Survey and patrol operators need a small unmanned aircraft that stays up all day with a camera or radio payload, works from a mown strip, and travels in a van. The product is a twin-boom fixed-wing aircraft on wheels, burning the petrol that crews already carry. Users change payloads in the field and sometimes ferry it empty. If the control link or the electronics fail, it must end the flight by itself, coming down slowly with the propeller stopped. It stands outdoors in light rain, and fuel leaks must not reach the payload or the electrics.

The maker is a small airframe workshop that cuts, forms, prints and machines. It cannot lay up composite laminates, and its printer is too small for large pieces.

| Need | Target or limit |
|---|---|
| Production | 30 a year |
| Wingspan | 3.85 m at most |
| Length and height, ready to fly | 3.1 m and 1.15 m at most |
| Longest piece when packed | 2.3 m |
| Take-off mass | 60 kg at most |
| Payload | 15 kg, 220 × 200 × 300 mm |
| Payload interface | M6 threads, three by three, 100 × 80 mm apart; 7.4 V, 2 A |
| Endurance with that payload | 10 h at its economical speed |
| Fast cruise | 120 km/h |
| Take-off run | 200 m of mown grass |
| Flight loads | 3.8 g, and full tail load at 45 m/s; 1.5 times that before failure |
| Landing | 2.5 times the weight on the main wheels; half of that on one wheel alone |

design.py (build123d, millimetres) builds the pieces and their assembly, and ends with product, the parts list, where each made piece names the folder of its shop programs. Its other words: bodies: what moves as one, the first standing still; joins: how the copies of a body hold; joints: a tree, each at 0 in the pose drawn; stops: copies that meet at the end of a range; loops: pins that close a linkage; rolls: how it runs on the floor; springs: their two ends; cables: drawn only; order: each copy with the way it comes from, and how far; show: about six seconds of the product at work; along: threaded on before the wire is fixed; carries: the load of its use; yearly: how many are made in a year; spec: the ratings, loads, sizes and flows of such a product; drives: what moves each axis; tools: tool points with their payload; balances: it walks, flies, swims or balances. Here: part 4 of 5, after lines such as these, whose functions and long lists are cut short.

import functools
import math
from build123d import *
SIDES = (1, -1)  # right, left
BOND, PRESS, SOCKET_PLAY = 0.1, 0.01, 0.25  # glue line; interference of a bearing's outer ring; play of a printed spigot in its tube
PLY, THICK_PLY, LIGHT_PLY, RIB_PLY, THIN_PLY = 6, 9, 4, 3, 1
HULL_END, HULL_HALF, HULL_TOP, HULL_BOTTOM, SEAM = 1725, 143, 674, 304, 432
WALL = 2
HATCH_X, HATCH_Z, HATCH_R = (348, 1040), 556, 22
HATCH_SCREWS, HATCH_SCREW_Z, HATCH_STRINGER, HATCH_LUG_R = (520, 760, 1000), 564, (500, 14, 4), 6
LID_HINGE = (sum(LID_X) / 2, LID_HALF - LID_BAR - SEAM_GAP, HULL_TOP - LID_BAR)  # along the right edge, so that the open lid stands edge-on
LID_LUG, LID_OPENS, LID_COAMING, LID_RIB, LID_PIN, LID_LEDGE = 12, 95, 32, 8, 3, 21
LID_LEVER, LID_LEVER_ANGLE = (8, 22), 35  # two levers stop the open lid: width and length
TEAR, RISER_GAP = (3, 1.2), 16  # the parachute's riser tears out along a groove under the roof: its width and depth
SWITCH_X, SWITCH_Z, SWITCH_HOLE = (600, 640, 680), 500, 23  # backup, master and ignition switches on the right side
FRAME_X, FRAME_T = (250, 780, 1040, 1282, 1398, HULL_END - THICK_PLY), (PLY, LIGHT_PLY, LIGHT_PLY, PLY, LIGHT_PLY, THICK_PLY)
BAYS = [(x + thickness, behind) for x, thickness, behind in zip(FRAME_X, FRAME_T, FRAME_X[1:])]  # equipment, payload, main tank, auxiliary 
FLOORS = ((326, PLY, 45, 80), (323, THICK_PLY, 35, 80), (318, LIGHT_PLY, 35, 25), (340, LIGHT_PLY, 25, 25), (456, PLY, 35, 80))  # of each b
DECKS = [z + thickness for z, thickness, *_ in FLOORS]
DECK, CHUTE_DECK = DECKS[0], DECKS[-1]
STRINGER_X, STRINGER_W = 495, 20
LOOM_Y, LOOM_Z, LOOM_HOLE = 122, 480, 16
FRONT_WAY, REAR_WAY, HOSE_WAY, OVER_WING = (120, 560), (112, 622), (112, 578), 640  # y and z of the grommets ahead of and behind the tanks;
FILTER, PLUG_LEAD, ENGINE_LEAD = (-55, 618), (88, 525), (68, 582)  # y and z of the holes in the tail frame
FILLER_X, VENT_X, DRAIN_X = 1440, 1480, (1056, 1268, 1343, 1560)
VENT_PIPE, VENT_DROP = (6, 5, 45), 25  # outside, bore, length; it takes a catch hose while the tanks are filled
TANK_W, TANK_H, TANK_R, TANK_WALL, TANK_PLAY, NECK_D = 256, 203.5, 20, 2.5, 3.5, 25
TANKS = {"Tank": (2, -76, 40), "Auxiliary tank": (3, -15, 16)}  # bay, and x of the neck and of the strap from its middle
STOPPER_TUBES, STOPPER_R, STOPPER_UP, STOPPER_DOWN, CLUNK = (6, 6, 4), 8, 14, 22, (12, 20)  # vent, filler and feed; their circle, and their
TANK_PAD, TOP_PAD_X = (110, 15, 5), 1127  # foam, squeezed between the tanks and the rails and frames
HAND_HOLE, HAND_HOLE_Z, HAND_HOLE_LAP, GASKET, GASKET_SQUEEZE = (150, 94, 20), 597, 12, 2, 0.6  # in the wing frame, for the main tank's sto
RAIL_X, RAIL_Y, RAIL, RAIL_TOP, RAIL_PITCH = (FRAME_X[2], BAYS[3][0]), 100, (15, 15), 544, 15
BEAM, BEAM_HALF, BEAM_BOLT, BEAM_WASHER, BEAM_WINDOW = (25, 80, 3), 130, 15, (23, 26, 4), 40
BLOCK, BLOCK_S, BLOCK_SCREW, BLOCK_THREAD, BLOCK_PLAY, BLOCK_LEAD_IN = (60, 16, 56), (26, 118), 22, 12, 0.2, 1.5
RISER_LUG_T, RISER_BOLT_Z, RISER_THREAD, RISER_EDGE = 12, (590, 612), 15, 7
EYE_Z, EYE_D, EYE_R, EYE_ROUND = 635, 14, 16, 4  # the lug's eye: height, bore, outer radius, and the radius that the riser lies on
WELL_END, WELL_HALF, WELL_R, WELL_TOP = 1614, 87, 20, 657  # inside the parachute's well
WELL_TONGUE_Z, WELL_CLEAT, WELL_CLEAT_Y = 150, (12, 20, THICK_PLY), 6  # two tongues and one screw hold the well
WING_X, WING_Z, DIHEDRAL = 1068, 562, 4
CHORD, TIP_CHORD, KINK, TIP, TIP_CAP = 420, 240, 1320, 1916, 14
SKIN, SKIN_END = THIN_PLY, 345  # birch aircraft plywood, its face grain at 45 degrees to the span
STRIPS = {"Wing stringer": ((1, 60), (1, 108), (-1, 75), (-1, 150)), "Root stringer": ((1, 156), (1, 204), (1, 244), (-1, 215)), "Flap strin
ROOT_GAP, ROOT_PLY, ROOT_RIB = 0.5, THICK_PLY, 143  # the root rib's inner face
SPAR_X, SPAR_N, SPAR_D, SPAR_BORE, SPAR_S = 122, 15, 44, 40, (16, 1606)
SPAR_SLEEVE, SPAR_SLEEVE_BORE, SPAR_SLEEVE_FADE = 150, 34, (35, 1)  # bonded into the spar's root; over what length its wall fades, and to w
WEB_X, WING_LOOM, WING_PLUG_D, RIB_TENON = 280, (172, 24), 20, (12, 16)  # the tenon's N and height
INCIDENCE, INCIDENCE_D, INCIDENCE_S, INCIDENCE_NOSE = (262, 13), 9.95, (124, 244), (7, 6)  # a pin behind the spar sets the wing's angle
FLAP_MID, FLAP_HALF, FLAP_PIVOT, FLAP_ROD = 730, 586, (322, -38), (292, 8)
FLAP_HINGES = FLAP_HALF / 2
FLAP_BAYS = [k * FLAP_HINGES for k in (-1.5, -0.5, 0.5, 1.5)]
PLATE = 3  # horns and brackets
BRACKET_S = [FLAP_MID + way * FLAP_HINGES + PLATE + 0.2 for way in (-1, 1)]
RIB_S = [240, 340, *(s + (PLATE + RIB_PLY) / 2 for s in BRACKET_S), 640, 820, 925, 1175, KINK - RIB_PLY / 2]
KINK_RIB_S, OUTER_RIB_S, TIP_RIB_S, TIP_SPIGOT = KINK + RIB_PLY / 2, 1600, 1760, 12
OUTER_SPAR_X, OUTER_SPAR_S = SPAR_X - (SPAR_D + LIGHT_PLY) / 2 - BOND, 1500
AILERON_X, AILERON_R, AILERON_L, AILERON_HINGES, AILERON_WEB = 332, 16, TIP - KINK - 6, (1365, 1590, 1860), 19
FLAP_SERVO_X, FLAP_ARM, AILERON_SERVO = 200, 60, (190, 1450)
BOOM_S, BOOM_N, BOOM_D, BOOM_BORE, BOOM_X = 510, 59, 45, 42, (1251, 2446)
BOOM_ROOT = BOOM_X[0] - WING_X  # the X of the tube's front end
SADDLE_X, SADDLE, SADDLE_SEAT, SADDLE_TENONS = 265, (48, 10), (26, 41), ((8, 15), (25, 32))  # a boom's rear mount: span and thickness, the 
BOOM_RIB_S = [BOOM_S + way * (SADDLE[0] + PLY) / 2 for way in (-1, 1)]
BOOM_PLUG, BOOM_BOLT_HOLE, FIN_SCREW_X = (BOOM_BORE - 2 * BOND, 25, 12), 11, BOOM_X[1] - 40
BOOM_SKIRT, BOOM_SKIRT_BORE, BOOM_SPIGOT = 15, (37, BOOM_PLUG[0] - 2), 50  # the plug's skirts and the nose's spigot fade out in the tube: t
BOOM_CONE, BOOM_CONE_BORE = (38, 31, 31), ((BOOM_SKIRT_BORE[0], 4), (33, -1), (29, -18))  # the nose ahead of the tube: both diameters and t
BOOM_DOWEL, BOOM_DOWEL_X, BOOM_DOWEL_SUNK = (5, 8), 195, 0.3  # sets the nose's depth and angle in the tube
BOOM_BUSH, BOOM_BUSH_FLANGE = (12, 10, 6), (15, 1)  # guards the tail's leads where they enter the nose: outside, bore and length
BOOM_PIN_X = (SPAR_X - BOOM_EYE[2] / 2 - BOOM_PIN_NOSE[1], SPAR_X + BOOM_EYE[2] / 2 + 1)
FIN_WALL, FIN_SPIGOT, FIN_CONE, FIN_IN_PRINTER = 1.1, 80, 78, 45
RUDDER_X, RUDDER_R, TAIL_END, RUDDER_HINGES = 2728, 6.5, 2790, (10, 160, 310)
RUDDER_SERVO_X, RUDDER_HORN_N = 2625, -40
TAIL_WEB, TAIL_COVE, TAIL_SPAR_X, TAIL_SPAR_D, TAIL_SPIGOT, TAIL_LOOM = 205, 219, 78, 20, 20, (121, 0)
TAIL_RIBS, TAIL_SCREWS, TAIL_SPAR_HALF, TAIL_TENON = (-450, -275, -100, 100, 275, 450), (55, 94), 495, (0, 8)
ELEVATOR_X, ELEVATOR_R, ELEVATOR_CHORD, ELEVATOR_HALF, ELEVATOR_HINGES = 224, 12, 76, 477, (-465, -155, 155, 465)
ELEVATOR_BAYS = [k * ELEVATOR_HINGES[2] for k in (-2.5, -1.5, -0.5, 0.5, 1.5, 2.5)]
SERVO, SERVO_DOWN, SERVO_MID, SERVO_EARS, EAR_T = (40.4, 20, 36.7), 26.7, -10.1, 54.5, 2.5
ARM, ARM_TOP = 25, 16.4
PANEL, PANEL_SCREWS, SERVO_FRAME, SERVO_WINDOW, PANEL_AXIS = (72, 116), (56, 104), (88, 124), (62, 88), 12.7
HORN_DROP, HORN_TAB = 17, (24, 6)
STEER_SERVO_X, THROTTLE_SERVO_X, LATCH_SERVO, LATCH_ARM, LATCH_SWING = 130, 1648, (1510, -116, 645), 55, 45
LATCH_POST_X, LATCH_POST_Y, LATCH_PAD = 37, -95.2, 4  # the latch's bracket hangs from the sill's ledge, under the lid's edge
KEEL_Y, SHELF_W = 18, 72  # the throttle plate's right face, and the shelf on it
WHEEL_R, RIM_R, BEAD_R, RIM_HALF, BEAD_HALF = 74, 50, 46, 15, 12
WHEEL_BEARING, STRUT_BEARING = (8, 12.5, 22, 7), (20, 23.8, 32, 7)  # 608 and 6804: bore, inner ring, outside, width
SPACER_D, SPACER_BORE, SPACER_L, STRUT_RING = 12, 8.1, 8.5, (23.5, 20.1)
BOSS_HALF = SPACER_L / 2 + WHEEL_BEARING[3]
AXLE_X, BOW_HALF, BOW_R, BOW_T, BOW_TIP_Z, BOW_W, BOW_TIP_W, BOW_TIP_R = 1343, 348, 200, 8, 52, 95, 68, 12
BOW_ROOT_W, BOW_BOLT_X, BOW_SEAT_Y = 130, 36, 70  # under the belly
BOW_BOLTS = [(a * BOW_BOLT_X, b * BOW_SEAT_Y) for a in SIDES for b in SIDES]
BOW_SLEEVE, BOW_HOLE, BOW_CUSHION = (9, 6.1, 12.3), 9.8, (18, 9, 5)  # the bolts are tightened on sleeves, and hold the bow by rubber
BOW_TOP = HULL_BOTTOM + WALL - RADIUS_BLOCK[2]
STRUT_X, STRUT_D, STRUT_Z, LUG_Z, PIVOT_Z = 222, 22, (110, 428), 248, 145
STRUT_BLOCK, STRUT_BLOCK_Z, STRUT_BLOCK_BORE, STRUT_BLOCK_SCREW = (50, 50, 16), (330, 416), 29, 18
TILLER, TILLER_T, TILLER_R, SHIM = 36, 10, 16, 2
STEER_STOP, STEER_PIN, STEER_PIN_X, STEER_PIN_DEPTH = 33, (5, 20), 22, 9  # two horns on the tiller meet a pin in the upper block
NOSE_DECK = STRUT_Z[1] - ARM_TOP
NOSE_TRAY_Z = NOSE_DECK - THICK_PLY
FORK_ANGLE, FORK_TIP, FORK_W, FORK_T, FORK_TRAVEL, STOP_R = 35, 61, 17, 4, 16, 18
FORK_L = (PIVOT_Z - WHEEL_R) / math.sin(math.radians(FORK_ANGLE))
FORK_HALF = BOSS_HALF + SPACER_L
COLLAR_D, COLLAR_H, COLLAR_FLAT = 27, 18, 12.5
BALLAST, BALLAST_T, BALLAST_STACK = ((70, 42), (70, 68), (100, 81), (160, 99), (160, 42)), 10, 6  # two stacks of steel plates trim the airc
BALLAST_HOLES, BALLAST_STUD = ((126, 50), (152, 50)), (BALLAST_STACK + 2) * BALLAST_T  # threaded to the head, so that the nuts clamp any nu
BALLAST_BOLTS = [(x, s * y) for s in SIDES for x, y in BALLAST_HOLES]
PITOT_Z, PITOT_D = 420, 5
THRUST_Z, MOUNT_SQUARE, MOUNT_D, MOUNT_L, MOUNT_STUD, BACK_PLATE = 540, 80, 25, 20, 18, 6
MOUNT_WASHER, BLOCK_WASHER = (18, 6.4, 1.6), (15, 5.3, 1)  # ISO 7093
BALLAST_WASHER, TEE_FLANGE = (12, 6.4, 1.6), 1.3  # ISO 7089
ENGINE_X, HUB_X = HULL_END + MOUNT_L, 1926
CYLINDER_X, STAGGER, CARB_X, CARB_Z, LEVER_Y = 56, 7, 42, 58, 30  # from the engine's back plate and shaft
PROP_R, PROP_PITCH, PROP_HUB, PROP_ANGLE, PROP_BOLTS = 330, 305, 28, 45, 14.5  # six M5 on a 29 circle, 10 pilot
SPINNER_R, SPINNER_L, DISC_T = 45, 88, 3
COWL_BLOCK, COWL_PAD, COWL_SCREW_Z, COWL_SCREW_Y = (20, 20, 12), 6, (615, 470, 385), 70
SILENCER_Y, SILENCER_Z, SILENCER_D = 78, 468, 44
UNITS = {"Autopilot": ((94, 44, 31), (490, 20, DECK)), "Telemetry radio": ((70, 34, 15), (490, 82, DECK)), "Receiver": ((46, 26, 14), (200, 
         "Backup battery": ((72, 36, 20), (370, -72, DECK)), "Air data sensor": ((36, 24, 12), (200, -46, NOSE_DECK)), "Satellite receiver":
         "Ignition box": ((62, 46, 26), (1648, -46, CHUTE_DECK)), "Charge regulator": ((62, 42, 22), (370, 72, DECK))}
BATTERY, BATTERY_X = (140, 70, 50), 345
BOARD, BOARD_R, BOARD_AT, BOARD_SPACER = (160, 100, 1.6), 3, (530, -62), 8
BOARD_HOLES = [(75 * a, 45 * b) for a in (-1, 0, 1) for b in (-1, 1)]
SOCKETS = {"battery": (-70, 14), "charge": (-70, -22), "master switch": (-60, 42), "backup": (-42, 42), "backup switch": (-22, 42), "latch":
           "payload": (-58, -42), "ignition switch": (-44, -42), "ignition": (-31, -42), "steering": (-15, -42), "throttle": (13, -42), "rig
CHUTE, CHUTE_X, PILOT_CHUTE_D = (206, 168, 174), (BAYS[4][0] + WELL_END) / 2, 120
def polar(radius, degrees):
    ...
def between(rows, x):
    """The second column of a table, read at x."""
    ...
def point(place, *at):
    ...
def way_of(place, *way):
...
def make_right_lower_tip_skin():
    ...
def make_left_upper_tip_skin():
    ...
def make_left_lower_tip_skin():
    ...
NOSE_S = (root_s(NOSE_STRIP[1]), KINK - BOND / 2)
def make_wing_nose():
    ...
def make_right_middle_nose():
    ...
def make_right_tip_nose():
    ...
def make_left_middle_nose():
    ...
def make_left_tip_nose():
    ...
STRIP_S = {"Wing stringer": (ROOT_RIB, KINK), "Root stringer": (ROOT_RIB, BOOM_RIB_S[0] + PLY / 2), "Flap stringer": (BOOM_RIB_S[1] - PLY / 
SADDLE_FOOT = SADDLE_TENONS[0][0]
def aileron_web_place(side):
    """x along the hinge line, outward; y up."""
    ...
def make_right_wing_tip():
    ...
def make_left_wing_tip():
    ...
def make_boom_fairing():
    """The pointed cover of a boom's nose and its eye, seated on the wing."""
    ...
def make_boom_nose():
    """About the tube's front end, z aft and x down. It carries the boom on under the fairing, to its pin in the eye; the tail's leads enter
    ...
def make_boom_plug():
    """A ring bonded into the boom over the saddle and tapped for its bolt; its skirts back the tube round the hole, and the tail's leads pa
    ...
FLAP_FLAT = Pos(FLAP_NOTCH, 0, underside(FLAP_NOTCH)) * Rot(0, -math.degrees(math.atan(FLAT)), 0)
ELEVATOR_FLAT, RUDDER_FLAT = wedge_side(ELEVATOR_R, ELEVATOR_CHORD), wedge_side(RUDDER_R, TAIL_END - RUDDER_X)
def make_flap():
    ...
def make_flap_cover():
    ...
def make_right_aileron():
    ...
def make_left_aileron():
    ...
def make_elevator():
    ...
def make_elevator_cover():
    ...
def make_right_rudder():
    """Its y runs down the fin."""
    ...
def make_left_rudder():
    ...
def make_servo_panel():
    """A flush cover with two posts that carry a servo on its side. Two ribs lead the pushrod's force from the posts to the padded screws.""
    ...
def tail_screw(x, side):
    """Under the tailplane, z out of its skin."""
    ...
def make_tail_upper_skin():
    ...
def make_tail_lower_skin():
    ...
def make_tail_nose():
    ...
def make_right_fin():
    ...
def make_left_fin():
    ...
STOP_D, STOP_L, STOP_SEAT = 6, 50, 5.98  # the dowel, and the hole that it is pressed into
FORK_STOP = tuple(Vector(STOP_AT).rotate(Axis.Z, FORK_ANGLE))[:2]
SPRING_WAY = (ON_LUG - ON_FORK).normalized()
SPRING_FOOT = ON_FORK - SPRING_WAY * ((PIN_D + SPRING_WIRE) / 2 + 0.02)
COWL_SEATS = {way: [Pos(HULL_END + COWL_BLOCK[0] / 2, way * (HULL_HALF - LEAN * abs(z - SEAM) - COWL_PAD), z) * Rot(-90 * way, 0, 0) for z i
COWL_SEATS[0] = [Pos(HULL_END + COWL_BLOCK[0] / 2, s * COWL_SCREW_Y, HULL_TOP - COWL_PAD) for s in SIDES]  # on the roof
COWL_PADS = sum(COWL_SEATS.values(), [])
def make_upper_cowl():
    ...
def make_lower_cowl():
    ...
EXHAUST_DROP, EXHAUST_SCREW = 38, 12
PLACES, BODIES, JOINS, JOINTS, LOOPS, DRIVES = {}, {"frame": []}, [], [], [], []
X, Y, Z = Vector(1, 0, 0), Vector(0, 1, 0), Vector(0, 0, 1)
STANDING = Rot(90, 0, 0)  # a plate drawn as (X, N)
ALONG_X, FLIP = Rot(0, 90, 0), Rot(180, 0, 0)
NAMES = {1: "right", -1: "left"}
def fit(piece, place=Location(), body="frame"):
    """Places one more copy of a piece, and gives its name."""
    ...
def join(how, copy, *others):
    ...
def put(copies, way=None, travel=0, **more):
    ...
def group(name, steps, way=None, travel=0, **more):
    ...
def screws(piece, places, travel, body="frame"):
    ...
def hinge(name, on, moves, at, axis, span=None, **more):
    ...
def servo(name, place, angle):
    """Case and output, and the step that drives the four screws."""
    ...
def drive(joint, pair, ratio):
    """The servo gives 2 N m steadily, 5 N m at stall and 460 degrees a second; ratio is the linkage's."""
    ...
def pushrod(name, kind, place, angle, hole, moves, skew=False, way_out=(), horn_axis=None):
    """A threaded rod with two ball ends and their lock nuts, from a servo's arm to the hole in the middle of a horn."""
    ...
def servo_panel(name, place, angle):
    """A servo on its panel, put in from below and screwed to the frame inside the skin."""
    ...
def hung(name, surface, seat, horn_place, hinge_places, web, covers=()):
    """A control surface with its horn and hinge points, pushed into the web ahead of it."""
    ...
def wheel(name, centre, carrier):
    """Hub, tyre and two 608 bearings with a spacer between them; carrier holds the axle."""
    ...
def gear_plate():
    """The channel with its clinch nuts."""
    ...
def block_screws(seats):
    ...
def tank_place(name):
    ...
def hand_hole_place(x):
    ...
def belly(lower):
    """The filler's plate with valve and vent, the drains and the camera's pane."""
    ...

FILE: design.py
def fuselage():
    """The frames are tenoned to the floors, and the skeleton is bonded into the lower shell."""
    lower, (plate, channel) = fit("Lower shell"), gear_plate()
    frames = [fit(piece + " frame", Plane.YZ.offset(x).location) for piece, x in zip(("Nose", "Bay", "Wing", "Gear", "Chute", "Tail"), FRAME_X)]
    floors = [fit(piece, Pos(0, 0, z)) for piece, (z, *_) in zip(("Equipment tray", "Payload floor", "Tank floor", "Auxiliary floor", "Parachute floor"), FLOORS)]
    tray, keel, shelf = fit("Nose tray", Pos(0, 0, NOSE_TRAY_Z)), fit("Throttle plate", Pos(0, KEEL_Y, 0) * STANDING), fit("Throttle shelf", Pos(0, 0, SHELF_TOP - PLY))
    stringers = [fit("Seam stringer", Pos(STRINGER_X, s * (HULL_HALF - WALL - 0.3 - PLY / 2), SEAM)) for s in SIDES]
    rails, stays = [fit("Wing rail", Pos(0, s * RAIL_Y, RAIL_TOP)) for s in SIDES], [fit("Wing stay", STAY_ON[s]) for s in SIDES]
    webs = [fit("Rail web", Pos(0, 0, RAIL_TOP - PLY / 2) * turn) for turn in (Location(), FLIP)]
    tees = [[fit("Tee nut", Pos(*at, z) * FLIP) for at in bolts] for bolts, z in ((BALLAST_BOLTS, NOSE_TRAY_Z), (PAYLOAD_BOLTS, FLOORS[1][0]))]
    steps = [put(frames[0]), put(tray, -X, 20)]
    for deck, ahead, behind in zip(floors, frames, frames[1:]):
        steps += [put(deck, X, 20), *(channel if ahead == frames[3] else []), put(behind, X, 20)]
        join("glue", deck, ahead, behind)
    tees.append([fit("Tee nut", Pos(FRAME_X[-1], y, THRUST_Z + z) * ALONG_X * FLIP) for y, z in MOUNTS])
    steps += [put(tees[0] + tees[1], -Z, 15), put(tees[2], -X, 15), screws("Ballast bolt", [Pos(*at, NOSE_TRAY_Z - TEE_FLANGE) * FLIP for at in BALLAST_BOLTS], BALLAST_STUD + 5)]
    for x, way in ((FRAME_X[3], -1), (BAYS[4][0], 1)):
        steps += block_screws([Pos(x, y, z) * Rot(0, 90 * way, 0) for y, z in GEAR_SCREWS])
    for name, (bay, _, strap_x) in TANKS.items():
        for x, wall, way in zip(BAYS[bay], frames[bay:], SIDES):
            pads = [fit("Tank pad", Pos(x, s * RAIL_Y, DECKS[bay] + TANK_H / 2) * Rot(0, 90 * way, 0)) for s in SIDES]
            steps.append(put(pads, X * way, 20))
            join("glue", wall, *pads)
        vessel, band = fit(name, tank_place(name)), fit("Tank strap", tank_place(name) * Pos(strap_x, 0, 0))
        steps += [put(vessel, Z, 360), put(band, in_place="tied")]
        join("tie", band, vessel, floors[bay])
    pads, doubler = [fit("Tank pad", Pos(TOP_PAD_X, s * RAIL_Y, RAIL_TOP - RAIL[1]) * FLIP) for s in SIDES], fit("Hand hole ring", hand_hole_place(BAYS[2][0]))
    steps += [put(rails, -X, RAIL_X[1] - RAIL_X[0]), *(put(pad, Y * s, 45) for pad, s in zip(pads, SIDES)), put(webs, Z, 130), put(doubler, X, 20), put(keel, Z, 20), put(shelf, Z, 20),
              *(put(pair, Y * s, 20) for pair, s in zip(zip(stringers, stays), SIDES))]
    steps += [put([fit("Bulkhead grommet", Pos(FRAME_X[index], *at) * ALONG_X) for at in holes], X, 15) for index, holes in WAYS.items()]
    join("glue", lower, plate, *frames, *stringers, tray, *floors[:4])
    join("glue", tray, frames[0], *tees[0])
    join("glue", floors[1], *tees[1])
    join("glue", keel, floors[4], shelf)
    join("glue", frames[5], keel, shelf, *tees[2])
    join("glue", doubler, frames[2])
    for copy in stringers + rails + webs:
        join("glue", copy, *frames[2:4])
    for copy in (plate, *stays):
        join("glue", copy, *frames[3:5])
    for rail, web, pad in zip(rails, webs, pads):
        join("glue", rail, web, pad)
    return [put(lower), *belly(lower), *group("skeleton", steps, Z, 150)]


def main_gear():
    blocks = [fit("Radius block", Pos(AXLE_X, s * BOW_SEAT_Y, BOW_TOP)) for s in SIDES]
    feet = [Pos(AXLE_X + x, y, BOW_TOP - BOW_SLEEVE[2]) for x, y in BOW_BOLTS]
    join("glue", "Gear plate-1", *blocks)
    steps = [put(blocks, -Z, 10), put(fit("Gear bow", Pos(AXLE_X, 0, 0)), -Z, 40), *(put([fit(piece, foot) for foot in feet], -Z, 20) for piece in ("Bow sleeve", "Bow cushion")),
             screws("Mount washer", [foot * FLIP for foot in feet], 10), screws("Bow bolt", [foot * FLIP * Pos(0, 0, MOUNT_WASHER[2]) for foot in feet], 30)]
    for s in SIDES:
        leg, name = Pos(AXLE_X, s * BOW_HALF, WHEEL_R) * Rot(-90 * s, 0, 0), NAMES[s] + " wheel"
        steps += [put(fit("Spacer", leg), Y * s, 15), *group(name, wheel(name, point(leg, 0, 0, SPACER_L + BOSS_HALF), "frame"), Y * s, 40),
                  screws("Axle screw", [leg * Pos(0, 0, SPACER_L + 2 * BOSS_HALF)], 45)]
    return steps


def nose_gear():
    steps = []
    for z, turn, s in zip(STRUT_BLOCK_Z, (Location(), FLIP), (-1, 1)):
        at = Pos(STRUT_X, 0, z) * turn
        block, rings = fit("Strut block", at), [fit("Strut bearing outer", at), fit("Strut bearing inner", at, "strut")]
        join("press", block, rings[0])
        steps += group(block, [put(block), put(rings, Z * s, 12)], way=Z, travel=200)
        if s < 0:
            steps.append(put(fit("Strut sleeve", at * Pos(0, 0, STRUT_BEARING[3]), "strut"), Z, 200))
    peg = fit("Steering pin", Pos(STRUT_X + STEER_PIN_X, 0, STRUT_BLOCK_Z[1] - STEER_PIN_DEPTH))
    join("press", block, peg)
    steps += [put(peg, Z, 15), *block_screws([Pos(FRAME_X[0] + PLY, y, z) * ALONG_X for y, z in STRUT_SCREWS])]
    pivot, lug_at = Pos(STRUT_X, 0, PIVOT_Z) * STANDING * Rot(0, 0, -FORK_ANGLE), Pos(STRUT_X - COLLAR_FLAT, 0, LUG_Z) * Rot(0, -90, 0)
    leg = [put(fit("Strut", Pos(STRUT_X, 0, 0), "strut")), put(fit("Lug collar", Pos(STRUT_X, 0, LUG_Z - COLLAR_H / 2), "strut"), Z, 200)]
    bars = [fit("Fork bar", pivot * Pos(0, 0, s * (FORK_HALF + FORK_T / 2)), "fork") for s in SIDES]
    pins = [pivot * Pos(x, 0, 0) for x in (-FORK_TIP, 0, FORK_L)]
    stop = fit("Stop pin", pivot * Pos(*FORK_STOP, -STOP_L / 2), "fork")

    def spacers(z):
        return put([fit("Spacer", at * Pos(0, 0, z), "fork") for at in pins[1:]], -Y, 50)
    fork = [put(bars[1]), put([fit("Fork pin", at, "fork") for at in pins], -Y, 45), screws("Fork screw", [at * FLIP * Pos(0, 0, FORK_HALF + FORK_T) for at in pins], 14, "fork"),
            put(stop, -Y, STOP_L + 5), spacers(-FORK_HALF), *group("strut", leg, -Y, 50), *group("nose wheel", wheel("nose wheel", pins[2].position, "fork"), -Y, 50), spacers(BOSS_HALF),
            put(fit("Gear spring", Plane(SPRING_FOOT, x_dir=Y.cross(SPRING_WAY), z_dir=SPRING_WAY).location, "strut"), -Y, 40), put(fit("Spring lug", lug_at, "strut"), -X, 35),
            put(bars[0], -Y, 20), screws("Fork screw", [at * Pos(0, 0, FORK_HALF + FORK_T) for at in pins], 14, "fork")]
    join("press", stop, *bars)
    tiller_at = Pos(STRUT_X, 0, STRUT_Z[1] - TILLER_T)
    steps += [*group("nose leg", fork, -Z, 140), put(fit("Strut shim", Pos(STRUT_X, 0, STRUT_BLOCK_Z[1]), "strut"), Z, 20), put(fit("Tiller", tiller_at, "strut"), Z, 20),
              screws("Tiller screw", [tiller_at * Pos(1 - TILLER_R, 0, TILLER_T / 2) * Rot(0, -90, 0)], 25, "strut")]
    pair, fixing = servo("steering", STEER_SERVO, 90)
    hinge("steering", "frame", "strut", tiller_at.position, Z, [-STEER_STOP, STEER_STOP])
    hinge("nose suspension", "strut", "fork", pivot.position, -Y, [0, FORK_TRAVEL])
    drive("steering", pair, TILLER / ARM)
    return [*steps, put(pair, Z, 40), fixing, *pushrod("steering", "Steering", STEER_SERVO, 90, point(tiller_at, 0, TILLER, TILLER_T - PLATE / 2), "strut")]


def avionics():
    steps = []
    for name in UNITS:
        steps += [put(fit(name, unit_place(name)), Z, 60), screws("Tapping screw", [Pos(x, y, z + 2) for x, y, z in unit_screws(name)], 14)]
    battery, band = fit("Battery", Pos(BATTERY_X, 0, DECK)), fit("Battery strap", Pos(BATTERY_X, 0, DECK))
    posts = [Pos(*BOARD_AT, DECK) * Pos(*at) for at in BOARD_HOLES]
    holder, pitot = fit("Pitot holder", Pos(60, 0, NOSE_DECK)), fit("Pitot tube", Pos(-1, 0, PITOT_Z) * ALONG_X)
    fuel_filter, sleeve = fit("Fuel filter", Pos(FRAME_X[-1] + PLY, *FILTER) * ALONG_X), fit("Filter grommet", Pos(FRAME_X[-1], *FILTER) * ALONG_X)
    grommets = [fit("Lead grommet", Pos(FRAME_X[-1], *at) * ALONG_X) for at in LEAD_HOLES]
    ballast = [put([fit("Ballast", Pos(0, 0, NOSE_DECK + (k + 0.5) * BALLAST_T) * turn) for turn in (Location(), FLIP)], Z, BALLAST_STUD) for k in range(BALLAST_STACK)]
    seats = [Pos(*at, NOSE_DECK + BALLAST_STACK * BALLAST_T) for at in BALLAST_BOLTS]
    join("tie", band, battery, "Equipment tray-1")  # like the tanks' straps, it closes by hook and loop
    join("glue", holder, "Nose tray-1", pitot)
    join("press", fuel_filter, sleeve)
    return [*steps, put(battery, Z, 80), put(band, in_place="tied"), put([fit("Board spacer", at) for at in posts], Z, 20), put(fit("Power board", Pos(*BOARD_AT, DECK + BOARD_SPACER)), Z, 40),
            screws("Board screw", [at * Pos(0, 0, BOARD_SPACER + BOARD[2]) for at in posts], 20), put(holder, Z, 30), put(pitot, -X, 85),
            *ballast, screws("Ballast washer", seats, 15), screws("Ballast nut", [seat * Pos(0, 0, BALLAST_WASHER[2]) for seat in seats], 15),
            put([sleeve, *grommets], X, 20), put(fuel_filter, X, 40)]


def parachute():
    chute, pilot = fit("Parachute", Pos(CHUTE_X, 0, CHUTE_DECK)), fit("Pilot chute", Pos(CHUTE_X, 0, CHUTE_DECK + CHUTE[2]))
    join("rests", chute, "Parachute floor-1")
    join("rests", pilot, chute)  # the bridle joins them, and the lid holds both down
    well, cleat = fit("Parachute well", Pos(0, 0, CHUTE_DECK)), fit("Well cleat", Pos(*CLEAT_AT, CHUTE_DECK))
    join("glue", well, cleat)
    return [*group("well", [put(well), put(cleat, X, 20)], path=[[LIGHT_PLY + 1, 0, 0], [0, 0, 220]]), screws("Board screw", [Pos(*CLEAT_AT, CHUTE_DECK + WELL_CLEAT[2])], 20),
            put(chute, Z, 220), put(pilot, Z, 60)]


CLUNKS = {"Tank": {1: (-20, 25), 2: (-20, -25)}, "Auxiliary tank": {1: (0, 25)}}  # the stopper's tube that feeds each, and where it lies on the tank's floor


def stoppers():
    """They go into the closed fuselage, as they come out for service: the main tank's through the hand hole, the auxiliary tank's through the wing cover's opening."""
    steps, lift = [], 55
    for name, way_out in (("Tank", [[-130, 0, 0], [0, 0, 130]]), ("Auxiliary tank", [[-50, 0, 0], [0, 0, 110]])):
        at, neck_x = tank_place(name), TANKS[name][1]
        for x, y in CLUNKS[name].values():
            clunk = fit("Clunk", at * Pos(x, y, TANK_WALL))
            steps.append(put(clunk, path=[[neck_x - x, -y, 0], [0, 0, TANK_H + lift - STOPPER_DOWN], *way_out]))
            join("rests", clunk, name + "-1")
        stopper = fit("Tank stopper", at * Pos(neck_x, 0, TANK_H))
        steps.append(put(stopper, path=[[0, 0, lift], *way_out]))
        join("press", name + "-1", stopper)
    face = FRAME_X[2] - GASKET + GASKET_SQUEEZE - RIB_PLY
    gasket, cover = fit("Hand hole gasket", hand_hole_place(FRAME_X[2] - GASKET)), fit("Hand hole cover", hand_hole_place(face))
    return [*steps, put(gasket, -X, 30), put(cover, -X, 30), screws("Cowl screw", [hand_hole_place(face) * Pos(*at) * FLIP for at in HAND_HOLE_SCREWS], 20)]


def wing_box():
    """The blocks' screws are tightened with a spare length of spar tube in each pair."""
    beams = [Pos(x, 0, RAIL_TOP) for x in BEAM_X]
    blocks = [fit("Spar block", block_place(side, s) * STANDING) for side in SIDES for s in BLOCK_S]

    def fixing(way):
        face = Pos(SPAR_AT + way * (BLOCK[0] / 2 + BEAM[2]), 0, 0)
        return [screws(piece, [face * Pos(0, y, z) * Rot(0, 90 * way, 0) for y, z in holes], 20) for piece, holes in (("Block screw", BEAM_SCREWS), ("Wing bolt", [(0, z) for z in RISER_BOLT_Z]))]
    steps = [put(fit("Wing beam", beams[1])), put([*blocks, fit("Riser lug", Pos(SPAR_AT, 0, EYE_Z) * STANDING)], -X, 20), *fixing(1), put(fit("Wing beam", beams[0]), -X, 40), *fixing(-1)]
    feet = {s: [beam * Pos(BEAM_BOLT, s * RAIL_Y, BEAM[2]) for beam in beams] for s in SIDES}
    return [*group("wing box", steps, Z, 140), *(put([fit("Beam washer", foot) for foot in feet[s]], path=[[0, -s * BEAM_WASHER[1], 0], [0, 0, 90]]) for s in SIDES),
            screws("Wing bolt", [foot * Pos(0, 0, BEAM_WASHER[2]) for foot in feet[1] + feet[-1]], 20)]


def engine():
    at, hub = Pos(ENGINE_X, 0, THRUST_Z), Pos(HUB_X, 0, THRUST_Z) * Rot(PROP_ANGLE, 0, 0)
    feet = [Pos(HULL_END, y, THRUST_Z + z) * ALONG_X for y, z in MOUNTS]
    spindle = at * Pos(CARB_X, 0, CARB_Z)
    parts = [fit("Crankcase", at), fit("Crankshaft", hub, "propeller"), fit("Throttle lever", spindle, "throttle")]
    seats = [foot * Pos(0, 0, MOUNT_L + BACK_PLATE) for foot in feet]
    steps = [put([fit("Engine mount", foot) for foot in feet], X, 30), put(parts, X, 40),
             screws("Mount washer", seats, MOUNT_STUD), screws("Mount nut", [seat * Pos(0, 0, MOUNT_WASHER[2]) for seat in seats], MOUNT_STUD)]
    for s in SIDES:
        face = at * Pos(CYLINDER_X - s * STAGGER, s * SILENCER_Y, -EXHAUST_DROP)
        steps += [put(fit("Silencer", face), -Z, 30), screws("Silencer screw", [face * Pos(way * EXHAUST_SCREW, 0, -57) * FLIP for way in SIDES], 70)]
    pair, fixing = servo("throttle", THROTTLE_SERVO, 180)
    alternator = [fit("Alternator stator", at * Pos(150, 0, 0) * ALONG_X), fit("Alternator rotor", hub, "propeller")]
    join("glue", alternator[0], parts[0])  # high-temperature retaining compound
    hinge("propeller", "frame", "propeller", hub.position, X)
    hinge("throttle", "frame", "throttle", spindle.position, Y, [-37.5, 37.5])
    DRIVES.append({"joint": "propeller", "by": parts[:2], "rated": 12, "peak": 14, "speed": 7000 * 6, "brake": False})
    drive("throttle", pair, 1)
    return [*steps, put(pair, Z, 40), fixing, *pushrod("throttle", "Throttle", THROTTLE_SERVO, 180, point(spindle, 0, LEVER_Y, ARM), "throttle", True, horn_axis=Y), put(alternator, X, 90)]

def propeller():
    hub = Pos(HUB_X, 0, THRUST_Z) * Rot(PROP_ANGLE, 0, 0)
    stack = (("Spinner plate", DISC_T), ("Propeller", 2 * DISC_T), ("Propeller washer", 2 * DISC_T + PROP_HUB))
    blocks = [fit("Cowl block", seat) for seat in COWL_PADS]
    join("glue", "Tail frame-1", *blocks)
    steps = [put(blocks, X, 25), put(fit("Lower cowl"), X, 300), *(put(fit(piece, hub * Pos(x, 0, 0), "propeller"), X, 60) for piece, x in stack),
             screws("Hub screw", [hub * Pos(2 * DISC_T + PROP_HUB + 4, *polar(PROP_BOLTS, 60 * k + 30)) * ALONG_X for k in range(6)], 55, "propeller"),
             put(fit("Spinner", hub * Pos(2 * DISC_T, 0, 0), "propeller"), X, 60), screws("Hub screw", [hub * Pos(2 * DISC_T + SPINNER_L - 10, 0, 0) * ALONG_X], 65, "propeller")]
    return [*steps, put(fit("Upper cowl"), Z, 200), *(screws("Cowl screw", [seat * Pos(0, 0, COWL_PAD - 2.5) for seat in seats], 20) for seats in COWL_SEATS.values())]


def upper_shell():
    upper, lid_sill, hoop = fit("Upper shell"), fit("Lid sill"), fit("Hatch hoop", Plane.YZ.offset(HATCH_X[1] - PLY).location)
    sills = {piece: fit(piece) for piece in ("Nose sill", "Hatch sill", "Cover sill")}
    steps = []
    join("glue", upper, "Lower shell-1", *(f"{piece}-{k}" for piece in ("Seam stringer", "Rail web", "Wing stay") for k in (1, 2)),
         *(piece + " frame-1" for piece in ("Nose", "Wing", "Gear", "Chute", "Tail")), *sills.values(), hoop, lid_sill)
    for piece, seats in COVER_SEATS.items():
        inserts = [fit("Insert", seat * Pos(0, 0, -WALL - 0.3)) for seat in seats]
        join("press", sills[piece], *inserts)
        steps += group(piece, [put(sills[piece]), *(put(copy, way_of(seat, 0, 0, 1), 10) for copy, seat in zip(inserts, seats))], -Z, 250)
    for s in SIDES:
        inside = [fit("Hatch stringer", on_side(s, HATCH_SCREWS[1], HATCH_Z, WALL) * Rot(0, 0, 90 + 90 * s)), fit("Duct", on_side(s, 0, THRUST_Z, WALL))]
        join("glue", upper, *inside)
        steps.append(put(inside, -Y * s, 60))
    switches = [fit("Switch", on_side(1, x, SWITCH_Z, -BOND)) for x in SWITCH_X]
    join("snap", upper, *switches)
    steps.append(put(switches, way_of(on_side(1, 0, SWITCH_Z), 0, 0, 1), 30))
    pair, fixing = servo("latch", LATCH_AT, LATCH_ARM)
    bracket, inserts = fit("Latch bracket", LATCH_AT), [fit("Insert", seat * Pos(0, 0, -LATCH_PAD)) for seat in LATCH_SEATS]
    join("press", bracket, *inserts)
    lid = [put(lid_sill), *group("latch bracket", [put(bracket), put(inserts, Z, 10)], -Z, 40), screws("Cover screw", LATCH_SEATS, 14),
           put(fit("Parachute lid", body="lid"), Z, 40, turn={"at": list(LID_HINGE), "axis": list(-X), "angle": LID_LEVER_ANGLE}), put(pair, -Y, 40), fixing]
    for s in SIDES:
        hinge_pin = fit("Lid pin", LID_AT * Pos(s * (LID_INNER - 10), 0, 0) * Rot(0, 90 * s, 0))
        join("glue", hinge_pin, lid_sill)
        lid.append(put(hinge_pin, X * s, 50))
    hinge("parachute latch", "frame", "latch arm", LATCH_SERVO, -Z, [0, LATCH_SWING])
    hinge("parachute lid", "frame", "lid", LID_HINGE, -X, [0, LID_OPENS], after={"parachute latch": LATCH_SWING}, holds_by="load")  # latched shut; the pilot chute opens it
    drive("parachute latch", pair, 1)
    return group("upper shell", [put(upper), put([sills["Hatch sill"], hoop], -Z, 250), *group("lid", lid, -Z, 250), *steps], Z, 260)


def along_span(side, x, s, n):
    """In a wing, z outward."""
    return WING[side] * Pos(x, side * s, n) * Rot(-90 * side, 0, 0)


def wing(side):
    """The ribs slide on the spar; the rear web's mortises set their stations and their angle."""
    at, name, title = WING[side], NAMES[side], NAMES[side].title()
    out, up = way_of(at, 0, side, 0), way_of(at, 0, 0, 1)

    def plate(piece, s, body="frame"):
        return fit(piece, at * Pos(0, side * s, 0) * STANDING, body)

    def spanwise(piece, x, s=0):
        return fit(piece, at * Plane((x, side * s, 0), x_dir=Y * side, z_dir=X * side).location)
    spar, sleeve = (fit(piece, along_span(side, SPAR_X, SPAR_S[0], SPAR_N)) for piece in ("Spar tube", "Spar sleeve"))
    root, ribs, boom_ribs = plate("Root rib", ROOT_RIB + ROOT_PLY / 2), [plate("Wing rib", s) for s in RIB_S], [plate("Boom rib", s) for s in BOOM_RIB_S]
    outer_ribs = [plate(piece, s) for piece, s in (("Kink rib", KINK_RIB_S), ("Outer rib", OUTER_RIB_S), ("Tip rib", TIP_RIB_S))]
    saddle, blade, web = spanwise("Boom saddle", SADDLE_X, BOOM_S), spanwise("Outer spar", OUTER_SPAR_X), spanwise("Rear web", WEB_X + LIGHT_PLY / 2)
    eye = fit("Boom eye", at * Pos(SPAR_X, side * BOOM_S, SPAR_N) * STANDING)
    dowel, plug = fit("Incidence pin", along_span(side, INCIDENCE[0], INCIDENCE_S[0], INCIDENCE[1])), fit("Wing plug", along_span(side, WING_LOOM[0], ROOT_RIB, WING_LOOM[1]))
    aileron_web, fairing, tip = fit("Aileron web", at * aileron_web_place(side)), fit("Boom fairing", at * Pos(0, side * BOOM_S, 0)), fit(title + " wing tip", at)
    noses = [fit("Wing nose", at * Pos(0, side * sum(NOSE_S) / 2, 0)), fit(title + " middle nose", at), fit(title + " tip nose", at)]
    skins = {way: [fit(f"{title} {word} {piece}", at) for piece in ("skin", "tip skin")] for way, word in ((1, "upper"), (-1, "lower"))}
    panels = [at * flap_panel(side), at * aileron_panel(side)]
    frames, brackets = [fit("Servo frame", place * Pos(0, 0, SKIN)) for place in panels], [plate("Flap bracket", s) for s in BRACKET_S]
    inner = sorted(zip([ROOT_RIB + ROOT_PLY / 2, *RIB_S, *BOOM_RIB_S], [root, *ribs, *boom_ribs]))
    inner_ribs, strips = [copy for _, copy in inner], {1: [], -1: []}
    for piece, seats in STRIPS.items():
        start, end = STRIP_S[piece]
        for way, x in seats:
            seat = at * station(side * (start + end) / 2).location * under_skin(way, x)
            strip = fit(piece, seat)
            strips[way].append(put(strip, way_of(seat, 0, -1, 0), 15))
            join("glue", strip, skins[way][0], *(copy for s, copy in inner if start < s < end))
    skeleton = [put(spar), *group(name + " root rib", [put(root), put(plug, out, 40)], -out, 170), put(sleeve, -out, SPAR_SLEEVE + 10)]
    for s, copy in [*inner[1:], (KINK_RIB_S, outer_ribs[0]), (OUTER_RIB_S, outer_ribs[1])]:
        skeleton += [put(copy, out, SPAR_S[1] + 20 - s), *[put(eye, out, SPAR_S[1] + 20 - s), put(saddle, out, 20)] * (copy == boom_ribs[0])]
    skeleton += [put(blade, out, 120), put(outer_ribs[2], up, 60), put(web, X, 20), put(aileron_web, X, 20), put(dowel, -out, 130), *(put(copy, -X, 30) for copy in noses), *strips[-1]]
    steps = [*skeleton, *(step for skin, sill_copy in zip(skins[-1], frames) for step in group(skin, [put(skin), put(sill_copy, up, 30)], -up, 60)),
             *(put(copy, path=[list(up * -10), list(up * -70)]) for copy in brackets)]
    join("glue", spar, sleeve, eye, *inner_ribs, *outer_ribs[:2], blade)
    join("glue", dowel, root, ribs[0])
    join("glue", root, plug)
    join("glue", ribs[-1], outer_ribs[0])
    join("glue", blade, *outer_ribs[1:])
    join("glue", skins[1][0], fairing)
    for copy in (eye, saddle):
        join("glue", copy, *boom_ribs)
    for copy in (web, noses[0]):
        join("glue", copy, *inner_ribs)
    for copy, pair in zip(noses[1:], (outer_ribs[:2], outer_ribs[1:])):
        join("glue", copy, *pair)
    for skin, tip_skin in skins.values():
        join("glue", skin, *inner_ribs, web, noses[0])
        join("glue", tip_skin, *outer_ribs, *noses[1:], aileron_web, blade, tip)
    for copy, other in (*zip(brackets, ribs[2:]), *zip(skins[-1], frames)):
        join("glue", copy, other)

    flap, hinges = name + " flap", [FLAP_MID + way * FLAP_HINGES for way in (-1, 1)]
    surface, fittings = fit("Flap", at * Pos(0, side * FLAP_MID, 0), flap), [*(plate("Flap arm", s, flap) for s in hinges), plate("Flap horn", FLAP_MID, flap)]
    pivots = [at * Pos(FLAP_PIVOT[0], side * s, FLAP_PIVOT[1]) * Rot(-90 * side, 0, 0) for s in hinges]
    covers = [fit("Flap cover", at * Pos(0, side * FLAP_MID + y, 0) * FLAP_FLAT, flap) for y in FLAP_BAYS]
    join("glue", surface, *fittings, *covers)
    pair, mounting = servo_panel(flap, panels[0], FLAP_ARM)
    hinge(flap, "frame", flap, pivots[0].position, way_of(at, 0, 1, 0), [0, 30])
    drive(flap, pair, 2.14)
    steps += [*group(flap, [put(surface), put(covers, -up, 10), put(fittings, -X, 50)], X, 50), screws("Pivot screw", [p * Pos(0, 0, 1.5 * PLATE + 0.3) for p in pivots], 16, flap),
              screws("Pivot nut", [p * FLIP * Pos(0, 0, PLATE / 2) for p in pivots], 10, flap), *mounting,
              *pushrod(flap, "Flap", panels[0] * PANEL_SERVO, FLAP_ARM, point(at, FLAP_ROD[0], side * FLAP_MID, FLAP_ROD[1]), flap, way_out=(X * -21, up * 70)),
              *strips[1], *(put(skin, up, 90) for skin in skins[1]), put(fairing, up, 40)]

    aileron, horn = name + " aileron", at * aileron_horn(side)
    places = [at * aileron_hinge(s, side) for s in AILERON_HINGES]
    pair, mounting = servo_panel(aileron, panels[1], -90)
    hinge(aileron, "frame", aileron, places[0].position, way_of(places[0], 0, 1, 0), [-20, 20])
    drive(aileron, pair, 1.26)
    steps += [*hung(aileron, title + " aileron", at, horn, places, aileron_web), *mounting, *pushrod(aileron, "Aileron", panels[1] * PANEL_SERVO, -90, point(horn, 0, 0, -HORN_DROP), aileron, True)]
    return [*group(name + " wing", [*steps, put(tip, out, 20)], out, 150), screws("Spar screw", [block_place(side, BLOCK_S[0]) * Pos(0, 0, BLOCK[2] / 2)], 80)]


def tail():
    at = TAILPLANE
    spar, web = fit("Tail spar", at * Pos(TAIL_SPAR_X, TAIL_SPAR_HALF, 0) * STANDING), fit("Tail web", at * Plane.YZ.offset(TAIL_WEB + PLY / 2).location)
    ribs, lower, upper = [fit("Tail rib", at * Pos(0, y, 0) * STANDING) for y in TAIL_RIBS], fit("Tail lower skin", at), fit("Tail upper skin", at)
    panel = at * elevator_panel()
    nose, servo_frame = fit("Tail nose", at), fit("Servo frame", panel * Pos(0, 0, SKIN))
    skeleton = [put(spar), *(put(copy, Y, TAIL_SPAR_HALF + 10 - y) for y, copy in zip(TAIL_RIBS, ribs)), put(web, X, 20), put(nose, -X, 30)]
    for copy in (spar, web, nose, lower, upper):
        join("glue", copy, *ribs)
    join("glue", lower, servo_frame, web, nose)
    join("glue", upper, web, nose)
    axis = at * Pos(ELEVATOR_X, 0, 0)
    pair, mounting = servo_panel("elevator", panel, -90)
    hinge("elevator", "frame", "elevator", axis.position, Y, [-25, 25])
    drive("elevator", pair, 1.16)
    covers = [fit("Elevator cover", axis * ELEVATOR_FLAT * Pos(0, y), "elevator") for y in ELEVATOR_BAYS]
    steps = [put(lower), put(servo_frame, Z, 30), *group("tail skeleton", skeleton, Z, 40), put(upper, Z, 40),
             *hung("elevator", "Elevator", axis, axis * ELEVATOR_FLAT, [axis * Pos(0, y, 0) for y in ELEVATOR_HINGES], web, covers), *mounting,
             *pushrod("elevator", "Elevator", panel * PANEL_SERVO, -90, point(axis * ELEVATOR_FLAT, 0, 0, -HORN_DROP), "elevator")]
    for side in SIDES:
        boom, rudder, title = BOOM[side], NAMES[side] + " rudder", NAMES[side].title()
        shell_copy = fit(title + " fin", boom * Rot(-side * FIN_IN_PRINTER, 0, 0))
        seat, place = boom * Pos(RUDDER_X, 0, 0) * Rot(-90 * side, 0, 0), boom * RUDDER_SERVO
        horn = seat * Pos(0, -side * RUDDER_HORN_N, 0) * RUDDER_FLAT
        pair, fixing = servo(rudder, place, 90 * side)
        tube, cone, plug = (fit(piece, boom * Pos(WING_X + x, 0, 0) * ALONG_X) for piece, x in (("Boom", BOOM_ROOT), ("Boom nose", BOOM_ROOT), ("Boom plug", SADDLE_X)))
        cone_r = between(((BOOM_ROOT - BOOM_CONE[2], BOOM_CONE[1] / 2), (BOOM_ROOT, BOOM_CONE[0] / 2)), WING_LOOM[0] + BOOM_BUSH_FLANGE[0] / 2)
        bush, dowel = fit("Boom bush", boom * Pos(WING_X + WING_LOOM[0], 0, -cone_r) * FLIP), fit("Boom dowel", boom * Pos(WING_X + BOOM_DOWEL_X, 0, BOOM_DOWEL_SUNK - BOOM_D / 2))
        join("glue", tube, plug, cone, shell_copy)
        join("glue", cone, bush, dowel)
        hinge(rudder, "frame", rudder, seat.position, way_of(boom, 0, 0, 1), [-25, 25])
        drive(rudder, pair, 0.93)
        half = [put(shell_copy), put(pair, way_of(boom, 0, -side, 0), 60), {**fixing, "travel": 60},
                *hung(rudder, title + " rudder", seat, horn, [seat * Pos(0, -side * n, 0) for n in RUDDER_HINGES], shell_copy),
                *pushrod(rudder, "Rudder", place, 90 * side, point(horn, 0, 0, -HORN_DROP), rudder), put(tube, -X, FIN_SPIGOT + 10), put(plug, -X, 110),
                put(cone, -X, BOOM_SPIGOT + 10), put([bush, dowel], way_of(boom, 0, 0, -1), 15), screws("Tapping screw", [boom * Pos(FIN_SCREW_X, 0, -BOOM_D / 2) * FLIP], 12)]
        steps += [*group(NAMES[side] + " boom", half, Y * side, 50), *(screws("Tapping screw", [at * tail_screw(x, side) * Pos(0, 0, BOND)], 12) for x in TAIL_SCREWS)]
    way_out = [list(X * (BOOM_ROOT - BOOM_PIN_X[0] + 5)), list(Z * 80)]  # the booms are laid on their saddles behind the fairings, and pushed forward into the eyes
    return [*group("tail", steps, path=way_out), *(screws("Boom screw", [WING[s] * Pos(SADDLE_X, s * BOOM_S, SADDLE_FOOT) * FLIP], 75) for s in SIDES)]


def hatches():
    steps = [put([fit("Main hatch"), fit("Nose hatch"), fit("Wing cover")], Z, 140), screws("Cover screw", COVER_SEATS["Cover sill"], 14)]
    steps += [screws("Cover screw", [seat], 14) for seat in COVER_SEATS["Nose sill"]]
    return steps + [screws("Hatch screw", [on_side(s, x, HATCH_SCREW_Z) for x in HATCH_SCREWS], 12) for s in SIDES]


ORDER = [*fuselage(), *main_gear(), *nose_gear(), *avionics(), *wing_box(), *engine(), *parachute(), *upper_shell(), *stoppers(), *propeller(), *wing(1), *wing(-1), *tail(), *hatches()]

# Every screw in a metal thread is set with thread-locking compound, which is not drawn
SCREWS = {"Tapping screw": ("TAPPING", 2.9, 9.5), "Cover screw": ("ISO10642", 3, 8), "Board screw": ("TAPPING", 2.9, 16), "Cowl screw": ("TAPPING", 2.9, 13),
          "Link screw": ("ISO4762", 3, 10), "Pivot screw": ("ISO4762", 4, 12), "Tiller screw": ("ISO4762", 4, 20), "Hatch screw": ("ISO10642", 3, 6),
          "Block screw": ("ISO7380", 5, 14), "Fork screw": ("ISO7380", 5, 12), "Hub screw": ("ISO4762", 5, 50), "Silencer screw": ("ISO4762", 5, 65),
          "Boom screw": ("ISO4762", 5, 40), "Spar screw": ("ISO4762", 5, 55),
          "Wing bolt": ("ISO4762", 6, 16), "Bow bolt": ("ISO4762", 6, 25), "Axle screw": ("ISO4762", 8, 40)}


# ---------- cables and hoses ----------

def lead(d, finish, *corners):
    """A cable through corners, each rounded to four diameters where the legs allow."""
    corners = [Vector(*c) for c in corners]
    ways = [(b - a).normalized() for a, b in zip(corners, corners[1:])]
    room = [(b - a).length / (1 + (0 < k < len(ways) - 1)) - 0.5 for k, (a, b) in enumerate(zip(corners, corners[1:]))]
    spots = [(corners[0], ways[0])]
    for k, corner in enumerate(corners[1:-1]):
        back = min(4 * d * max(math.tan(math.radians(ways[k].get_angle(ways[k + 1])) / 2), 0.5), room[k], room[k + 1])
        spots += [(corner - ways[k] * back, ways[k]), (corner + ways[k + 1] * back, ways[k + 1])]
    return {"d": d, "finish": finish, "through": [["frame", list(at), list(way)] for at, way in (*spots, (corners[-1], ways[-1]))]}


POLES = (("red rubber", 2.5), ("black rubber", -2.5))


def from_board(socket, z, dy=0):
    x, y = (sum(parts) for parts in zip(BOARD_AT, SOCKETS[socket], (0, dy)))
    return [(x, y, DECK + BOARD_SPACER + BOARD[2]), (x, y, z)]


def from_unit(name, z, dx=0, dy=0):
    (_, _, high), (x, y, deck) = UNITS[name]
    return [(x + dx, y + dy, deck + high + 3), (x + dx, y + dy, z)]


def to_unit(*where):
    return from_unit(*where)[::-1]


LANES = ((0, -3.5), (-4.5, 3), (0, 5), (4.5, 3))  # outward and up from a grommet's middle: the wing's loom, and three thin leads


def in_lane(side, lane, x, y, z):
    return x, side * (y + LANES[lane][0]), z + LANES[lane][1]


def along_wall(side, lane):
    """Aft past the payload, through the wing frame's grommet and up over the wing box."""
    z = LOOM_Z + 8 * lane - 12
    ends = [in_lane(side, lane, *at) for at in ((FRAME_X[2] - 50, *FRONT_WAY), (FRAME_X[2] + 35, *FRONT_WAY), (BEAM_X[0] - 35, REAR_WAY[0], OVER_WING))]
    return [(640, side * LOOM_Y, z - 80), (740, side * LOOM_Y, z), (920, side * LOOM_Y, z), *ends]


def past_tanks(side, lane):
    return [*along_wall(side, lane), *(in_lane(side, lane, x, REAR_WAY[0], z) for x, z in ((FRAME_X[3], OVER_WING), (FRAME_X[4] - 50, REAR_WAY[1]), (FRAME_X[4] + 25, REAR_WAY[1])))]


def trunk(socket, run):
    return [*from_board(socket, run[0][2]), *run]


def to_panel(place, side):
    """Into the front end of the servo on a panel."""
    return [point(place, -42, -side * 80, 24), point(place, -42, -36, PANEL_AXIS), point(place, -SERVO[0] / 2, -36, PANEL_AXIS)]


def wing_leads(side):
    # The tail's leads part at in-line plugs between the boom ribs, with slack for the booms' way in; each is drawn as one run
    def inside(x, s, n):
        return point(WING[side], x, side * s, n)

    def from_plug(dx, dn, s):
        return [inside(x + dx, at, n + dn) for at in (ROOT_RIB + ROOT_PLY + 12, s)]

    def to_tail(dx, ds):
        return [*from_plug(dx, 2.5, BOOM_S + ds), inside(x + dx, BOOM_S + ds, BOOM_N + 2), point(BOOM[side], BOOM_X[1] - 100, side * ds, 2), point(BOOM[side], BOOM_X[1], side * ds, -2)]
    x, n = WING_LOOM
    turn = inside(x, 32, n)
    loom = lead(7, "black rubber", *trunk(NAMES[side] + " wing", along_wall(side, 0)), (turn.X, turn.Y, OVER_WING), turn, inside(x, ROOT_RIB - 24, n))
    flap = lead(3, "black rubber", *from_plug(-2.5, -2.5, RIB_S[4] + 14), *to_panel(WING[side] * flap_panel(side), side)[1:])
    aileron = lead(3, "black rubber", *from_plug(2.5, -2.5, RIB_S[4] + 14), inside(157, FLAP_MID - 30, 34), inside(157, FLAP_MID + 30, 34),
                   inside(x, RIB_S[5] - 15, 22), inside(x, KINK + 15, 22), *to_panel(WING[side] * aileron_panel(side), side))
    rudder = lead(3, "black rubber", *to_tail(-2.5, 1.7), point(BOOM[side] * RUDDER_SERVO, SERVO_MID - SERVO[0] / 2, -side * 1.7, -23))
    if side > 0:
        return [loom, flap, aileron, rudder]
    cross = [point(TAILPLANE, TAIL_LOOM[0], y, 0) for y in (1.7 - BOOM[1].position.Y, TAIL_RIBS[2] + 15)]
    return [loom, flap, aileron, rudder, lead(3, "black rubber", *to_tail(1, -1.7), *cross, *to_panel(TAILPLANE * elevator_panel(), 1)[1:])]


def engine_leads():
    beside, window = -WELL_HALF - 9, sum(PLATE_X) / 2
    cables = [lead(3, "black rubber", *trunk("ignition", past_tanks(-1, 1)), (1470, beside, 545), (1630, beside, 545), *to_unit("Ignition box", 520, -5, -12)),
              lead(3, "black rubber", *trunk("throttle", past_tanks(-1, 2)), (1470, beside, 560), (1630, beside, 560), (window, -45, 555), (window, 32, 555),
                   *(point(THROTTLE_SERVO, SERVO_MID, 0, -z) for z in (50, SERVO_DOWN))),
              lead(3, "black rubber", *trunk("latch", past_tanks(-1, 3)), point(LATCH_AT, SERVO_MID - SERVO[0] / 2, 0, -20)),
              *(lead(4, colour, *from_board("charge", 395 - y, y), *to_unit("Charge regulator", 395 - y, -8, -y)) for colour, y in POLES),
              lead(4, "#d9b300 rubber", *from_unit("Charge regulator", 404, 8), *past_tanks(1, 2), (1600, 104, REAR_WAY[1]), (1650, 104, ENGINE_LEAD[1]), (1685, *ENGINE_LEAD),
                   (1850, *ENGINE_LEAD), (1872, 31, THRUST_Z), (ENGINE_X + 150, 31, THRUST_Z)),
              lead(3, "black rubber", *from_unit("Ignition box", 538, -5, 12), (1692, -ENGINE_LEAD[0], ENGINE_LEAD[1]), (1865, -ENGINE_LEAD[0], ENGINE_LEAD[1]), (1880, -35, 567), (1880, -8, 567))]
    for s in SIDES:
        y, z = s * PLUG_LEAD[0], PLUG_LEAD[1]
        cables.append(lead(5, "chrome", *from_unit("Ignition box", z, 4, 4 * s), *[(window, -20, z)] * (s > 0), (window, y, z), (1745, y, z), (1748, s * 136, THRUST_Z), (ENGINE_X + CYLINDER_X - s * STAGGER - 10, s * 136, THRUST_Z)))
    return cables


def bay_leads():
    steering = [point(STEER_SERVO, x, y, z) for x, y, z in ((14, -24, 55), (14, -24, -22), (-46, -24, -22), (-46, 0, -22), (SERVO_MID - SERVO[0] / 2, 0, -22))]
    cables = [*(lead(4, colour, *from_board("battery", 400 + y, y), (BATTERY_X + 90, y, 400 + y), (BATTERY_X + 90, y, 360), (BATTERY_X + BATTERY[0] / 2, y, 360)) for colour, y in POLES),
              *(lead(2, colour, *from_board("backup", 412 + y / 2, -y / 2), *to_unit("Backup battery", 412 + y / 2, 0, -y / 2)) for colour, y in POLES),
              lead(5, "grey rubber", *from_board("autopilot", 390), *to_unit("Autopilot", 390, 17, -3)),
              lead(3, "black rubber", *from_board("steering", 424), (280, -24, 467), *steering),
              lead(3, "black rubber", *from_unit("Telemetry radio", 385, 8), *to_unit("Autopilot", 385, 8, 5)),
              lead(3, "black rubber", *from_unit("Receiver", 490), (280, -40, 490), *to_unit("Autopilot", 430, 0, -4)),
              lead(3, "black rubber", *from_unit("Air data sensor", 478, 5), (280, -40, 478), *to_unit("Autopilot", 430, -9, -4)),
              lead(3, "black rubber", *from_unit("Satellite receiver", 478), (280, 40, 478), *to_unit("Autopilot", 430, -18, 4)),
              lead(3, "clear", (79, 0, PITOT_Z), (90, 0, PITOT_Z), (90, 0, 470), *to_unit("Air data sensor", 470, -5))]
    for x, d, socket, z in zip(SWITCH_X, (4, 3, 3), ("backup switch", "master switch", "ignition switch"), (456, 448, 440)):
        cables.append(lead(d, "red rubber", *from_board(socket, z), (x - 30, 70, z), *(point(on_side(1, x, SWITCH_Z), 0, 0, -depth) for depth in (49, 25))))
    return cables


def hoses():
    """The belly's valve fills the main tank, which overflows into the auxiliary tank, and this into the vent; the engine draws through both, and the valve empties both.
    What is pumped runs in 5 mm bore, which keeps the main tank under 4 kPa at 1.5 l/min; the engine's feed has 3 mm. The last run is the parachute's riser."""
    # Each hose is wired to its barb, the auxiliary tank's feed tube is capped, and the aramid riser's sewn loop is hitched through the lug's eye; none of this is drawn
    def tube_at(name, tube, z):
        x, y = polar(STOPPER_R, 120 * tube)
        return point(tank_place(name), TANKS[name][1] + x, y, z)

    def neck(name, tube, z):
        end = tube_at(name, tube, TANK_H + STOPPER_UP)
        return [end, (end.X, end.Y, z)]

    def over_wing(tube, y):
        return [*neck("Tank", tube, OVER_WING), (BEAM_X[0] + 5, y, OVER_WING), (FRAME_X[3] - 20, y, OVER_WING)]

    def to_belly(x, side, before, end):
        y, z = side * HOSE_WAY[0], HOSE_WAY[1] - 3
        return [(FRAME_X[4] - before, y, z), (x, y, z), (x, y, 400), (x, 0, 400), (x, 0, HULL_BOTTOM + end)]

    def dip(name, tube, at):
        return (feed if tube == 2 else wide)(*(tube_at(name, tube, TANK_H - down) for down in (STOPPER_DOWN, 70)), *(point(tank_place(name), *at, TANK_WALL + CLUNK[1] + up) for up in (50, 6)))
    middle, riser_z, feed_z = FRAME_X[-1] + PLY, WELL_TOP - RISER_GAP / 2, HOSE_WAY[1] + 4.5
    feed, wide = (functools.partial(lead, d, "#d9b300 rubber") for d in (5, 8))
    return [wide(*over_wing(1, 28), *to_belly(FILLER_X, 1, 70, 20)),
            wide(*over_wing(0, 16), *neck("Auxiliary tank", 1, 625)[::-1]),
            wide(*neck("Auxiliary tank", 0, 600), *to_belly(VENT_X, -1, 40, VENT_PIPE[2] - VENT_DROP)),
            feed(*over_wing(2, -18), (FRAME_X[4] - 70, -HOSE_WAY[0], feed_z), (1620, -HOSE_WAY[0], feed_z), (1665, *FILTER), (middle - 24, *FILTER)),
            feed((middle + 24, *FILTER), (ENGINE_X + CARB_X, *FILTER), (ENGINE_X + CARB_X, -20, THRUST_Z + CARB_Z + 10)),
            *(dip(name, tube, at) for name in TANKS for tube, at in CLUNKS[name].items()),
            lead(8, "white fabric", (SPAR_AT + EYE_R, 0, EYE_Z), (SPAR_AT + 80, 0, riser_z), (BAYS[4][0] + 30, 0, riser_z), (BAYS[4][0] + 30, 0, CHUTE_DECK + CHUTE[2]))]


CABLES = [*bay_leads(), *engine_leads(), *wing_leads(1), *wing_leads(-1), *hoses()]


def copies(name, piece):
    return [place * piece for place in PLACES[name]]


if __name__ == "__main__":
    assembly = Compound(children=[
        *copies("Upper shell", make_upper_shell()),  # Upper shell
        *copies("Lower shell", make_lower_shell()),  # Lower shell
        *copies("Main hatch", make_main_hatch()),  # Main hatch
        *copies("Nose hatch", make_nose_hatch()),  # Nose hatch

        *copies("Wing cover", make_wing_cover()),  # Wing cover
        *copies("Parachute lid", make_parachute_lid()),  # Parachute lid
        *copies("Upper cowl", make_upper_cowl()),  # Upper cowl
        *copies("Lower cowl", make_lower_cowl()),  # Lower cowl
        *copies("Right upper skin", make_right_upper_skin()),  # Right upper skin
        *copies("Right lower skin", make_right_lower_skin()),  # Right lower skin
        *copies("Left upper skin", make_left_upper_skin()),  # Left upper skin
        *copies("Left lower skin", make_left_lower_skin()),  # Left lower skin
        *copies("Right upper tip skin", make_right_upper_tip_skin()),  # Right upper tip skin
        *copies("Right lower tip skin", make_right_lower_tip_skin()),  # Right lower tip skin
        *copies("Left upper tip skin", make_left_upper_tip_skin()),  # Left upper tip skin
        *copies("Left lower tip skin", make_left_lower_tip_skin()),  # Left lower tip skin
        *copies("Wing nose", make_wing_nose()),  # Wing nose
        *copies("Right middle nose", make_right_middle_nose()),  # Right middle nose
        *copies("Right tip nose", make_right_tip_nose()),  # Right tip nose
        *copies("Left middle nose", make_left_middle_nose()),  # Left middle nose
        *copies("Left tip nose", make_left_tip_nose()),  # Left tip nose
        *copies("Tail nose", make_tail_nose()),  # Tail nose
        *copies("Right wing tip", make_right_wing_tip()),  # Right wing tip
        *copies("Left wing tip", make_left_wing_tip()),  # Left wing tip
        *copies("Boom fairing", make_boom_fairing()),  # Boom fairing
        *copies("Tail upper skin", make_tail_upper_skin()),  # Tail upper skin
        *copies("Tail lower skin", make_tail_lower_skin()),  # Tail lower skin
        *copies("Right fin", make_right_fin()),  # Right fin
        *copies("Left fin", make_left_fin()),  # Left fin
        *copies("Servo panel", make_servo_panel()),  # Servo panel
        *copies("Flap", make_flap()),  # Flap
        *copies("Flap cover", make_flap_cover()),  # Flap cover
        *copies("Elevator cover", make_elevator_cover()),  # Elevator cover
        *copies("Right aileron", make_right_aileron()),  # Right aileron
        *copies("Left aileron", make_left_aileron()),  # Left aileron
        *copies("Elevator", make_elevator()),  # Elevator
        *copies("Right rudder", make_right_rudder()),  # Right rudder
        *copies("Left rudder", make_left_rudder()),  # Left rudder
        *copies("Nose sill", make_nose_sill()),  # Nose sill
        *copies("Hatch sill", make_hatch_sill()),  # Hatch sill
        *copies("Cover sill", make_cover_sill()),  # Cover sill
        *copies("Lid sill", make_lid_sill()),  # Lid sill
        *copies("Latch bracket", make_latch_bracket()),  # Latch bracket
        *copies("Duct", make_duct()),  # Duct
        *copies("Boom plug", make_boom_plug()),  # Boom plug
        *copies("Boom nose", make_boom_nose()),  # Boom nose
        *copies("Pitot holder", make_pitot_holder()),  # Pitot holder
        *copies("Nose frame", make_nose_frame()),  # Nose frame
        *copies("Bay frame", make_bay_frame()),  # Bay frame
        *copies("Wing frame", make_wing_frame()),  # Wing frame
        *copies("Gear frame", make_gear_frame()),  # Gear frame
        *copies("Chute frame", make_chute_frame()),  # Chute frame
        *copies("Tail frame", make_tail_frame()),  # Tail frame
        *copies("Hatch hoop", make_hatch_hoop()),  # Hatch hoop
        *copies("Nose tray", make_nose_tray()),  # Nose tray
        *copies("Equipment tray", make_equipment_tray()),  # Equipment tray
        *copies("Tank floor", make_tank_floor()),  # Tank floor
        *copies("Payload floor", make_payload_floor()),  # Payload floor
        *copies("Auxiliary floor", make_auxiliary_floor()),  # Auxiliary floor
        *copies("Parachute well", make_parachute_well()),  # Parachute well
        *copies("Rail web", make_rail_web()),  # Rail web
        *copies("Parachute floor", make_parachute_floor()),  # Parachute floor
        *copies("Throttle plate", make_throttle_plate()),  # Throttle plate
        *copies("Throttle shelf", make_throttle_shelf()),  # Throttle shelf
        *copies("Well cleat", make_well_cleat()),  # Well cleat
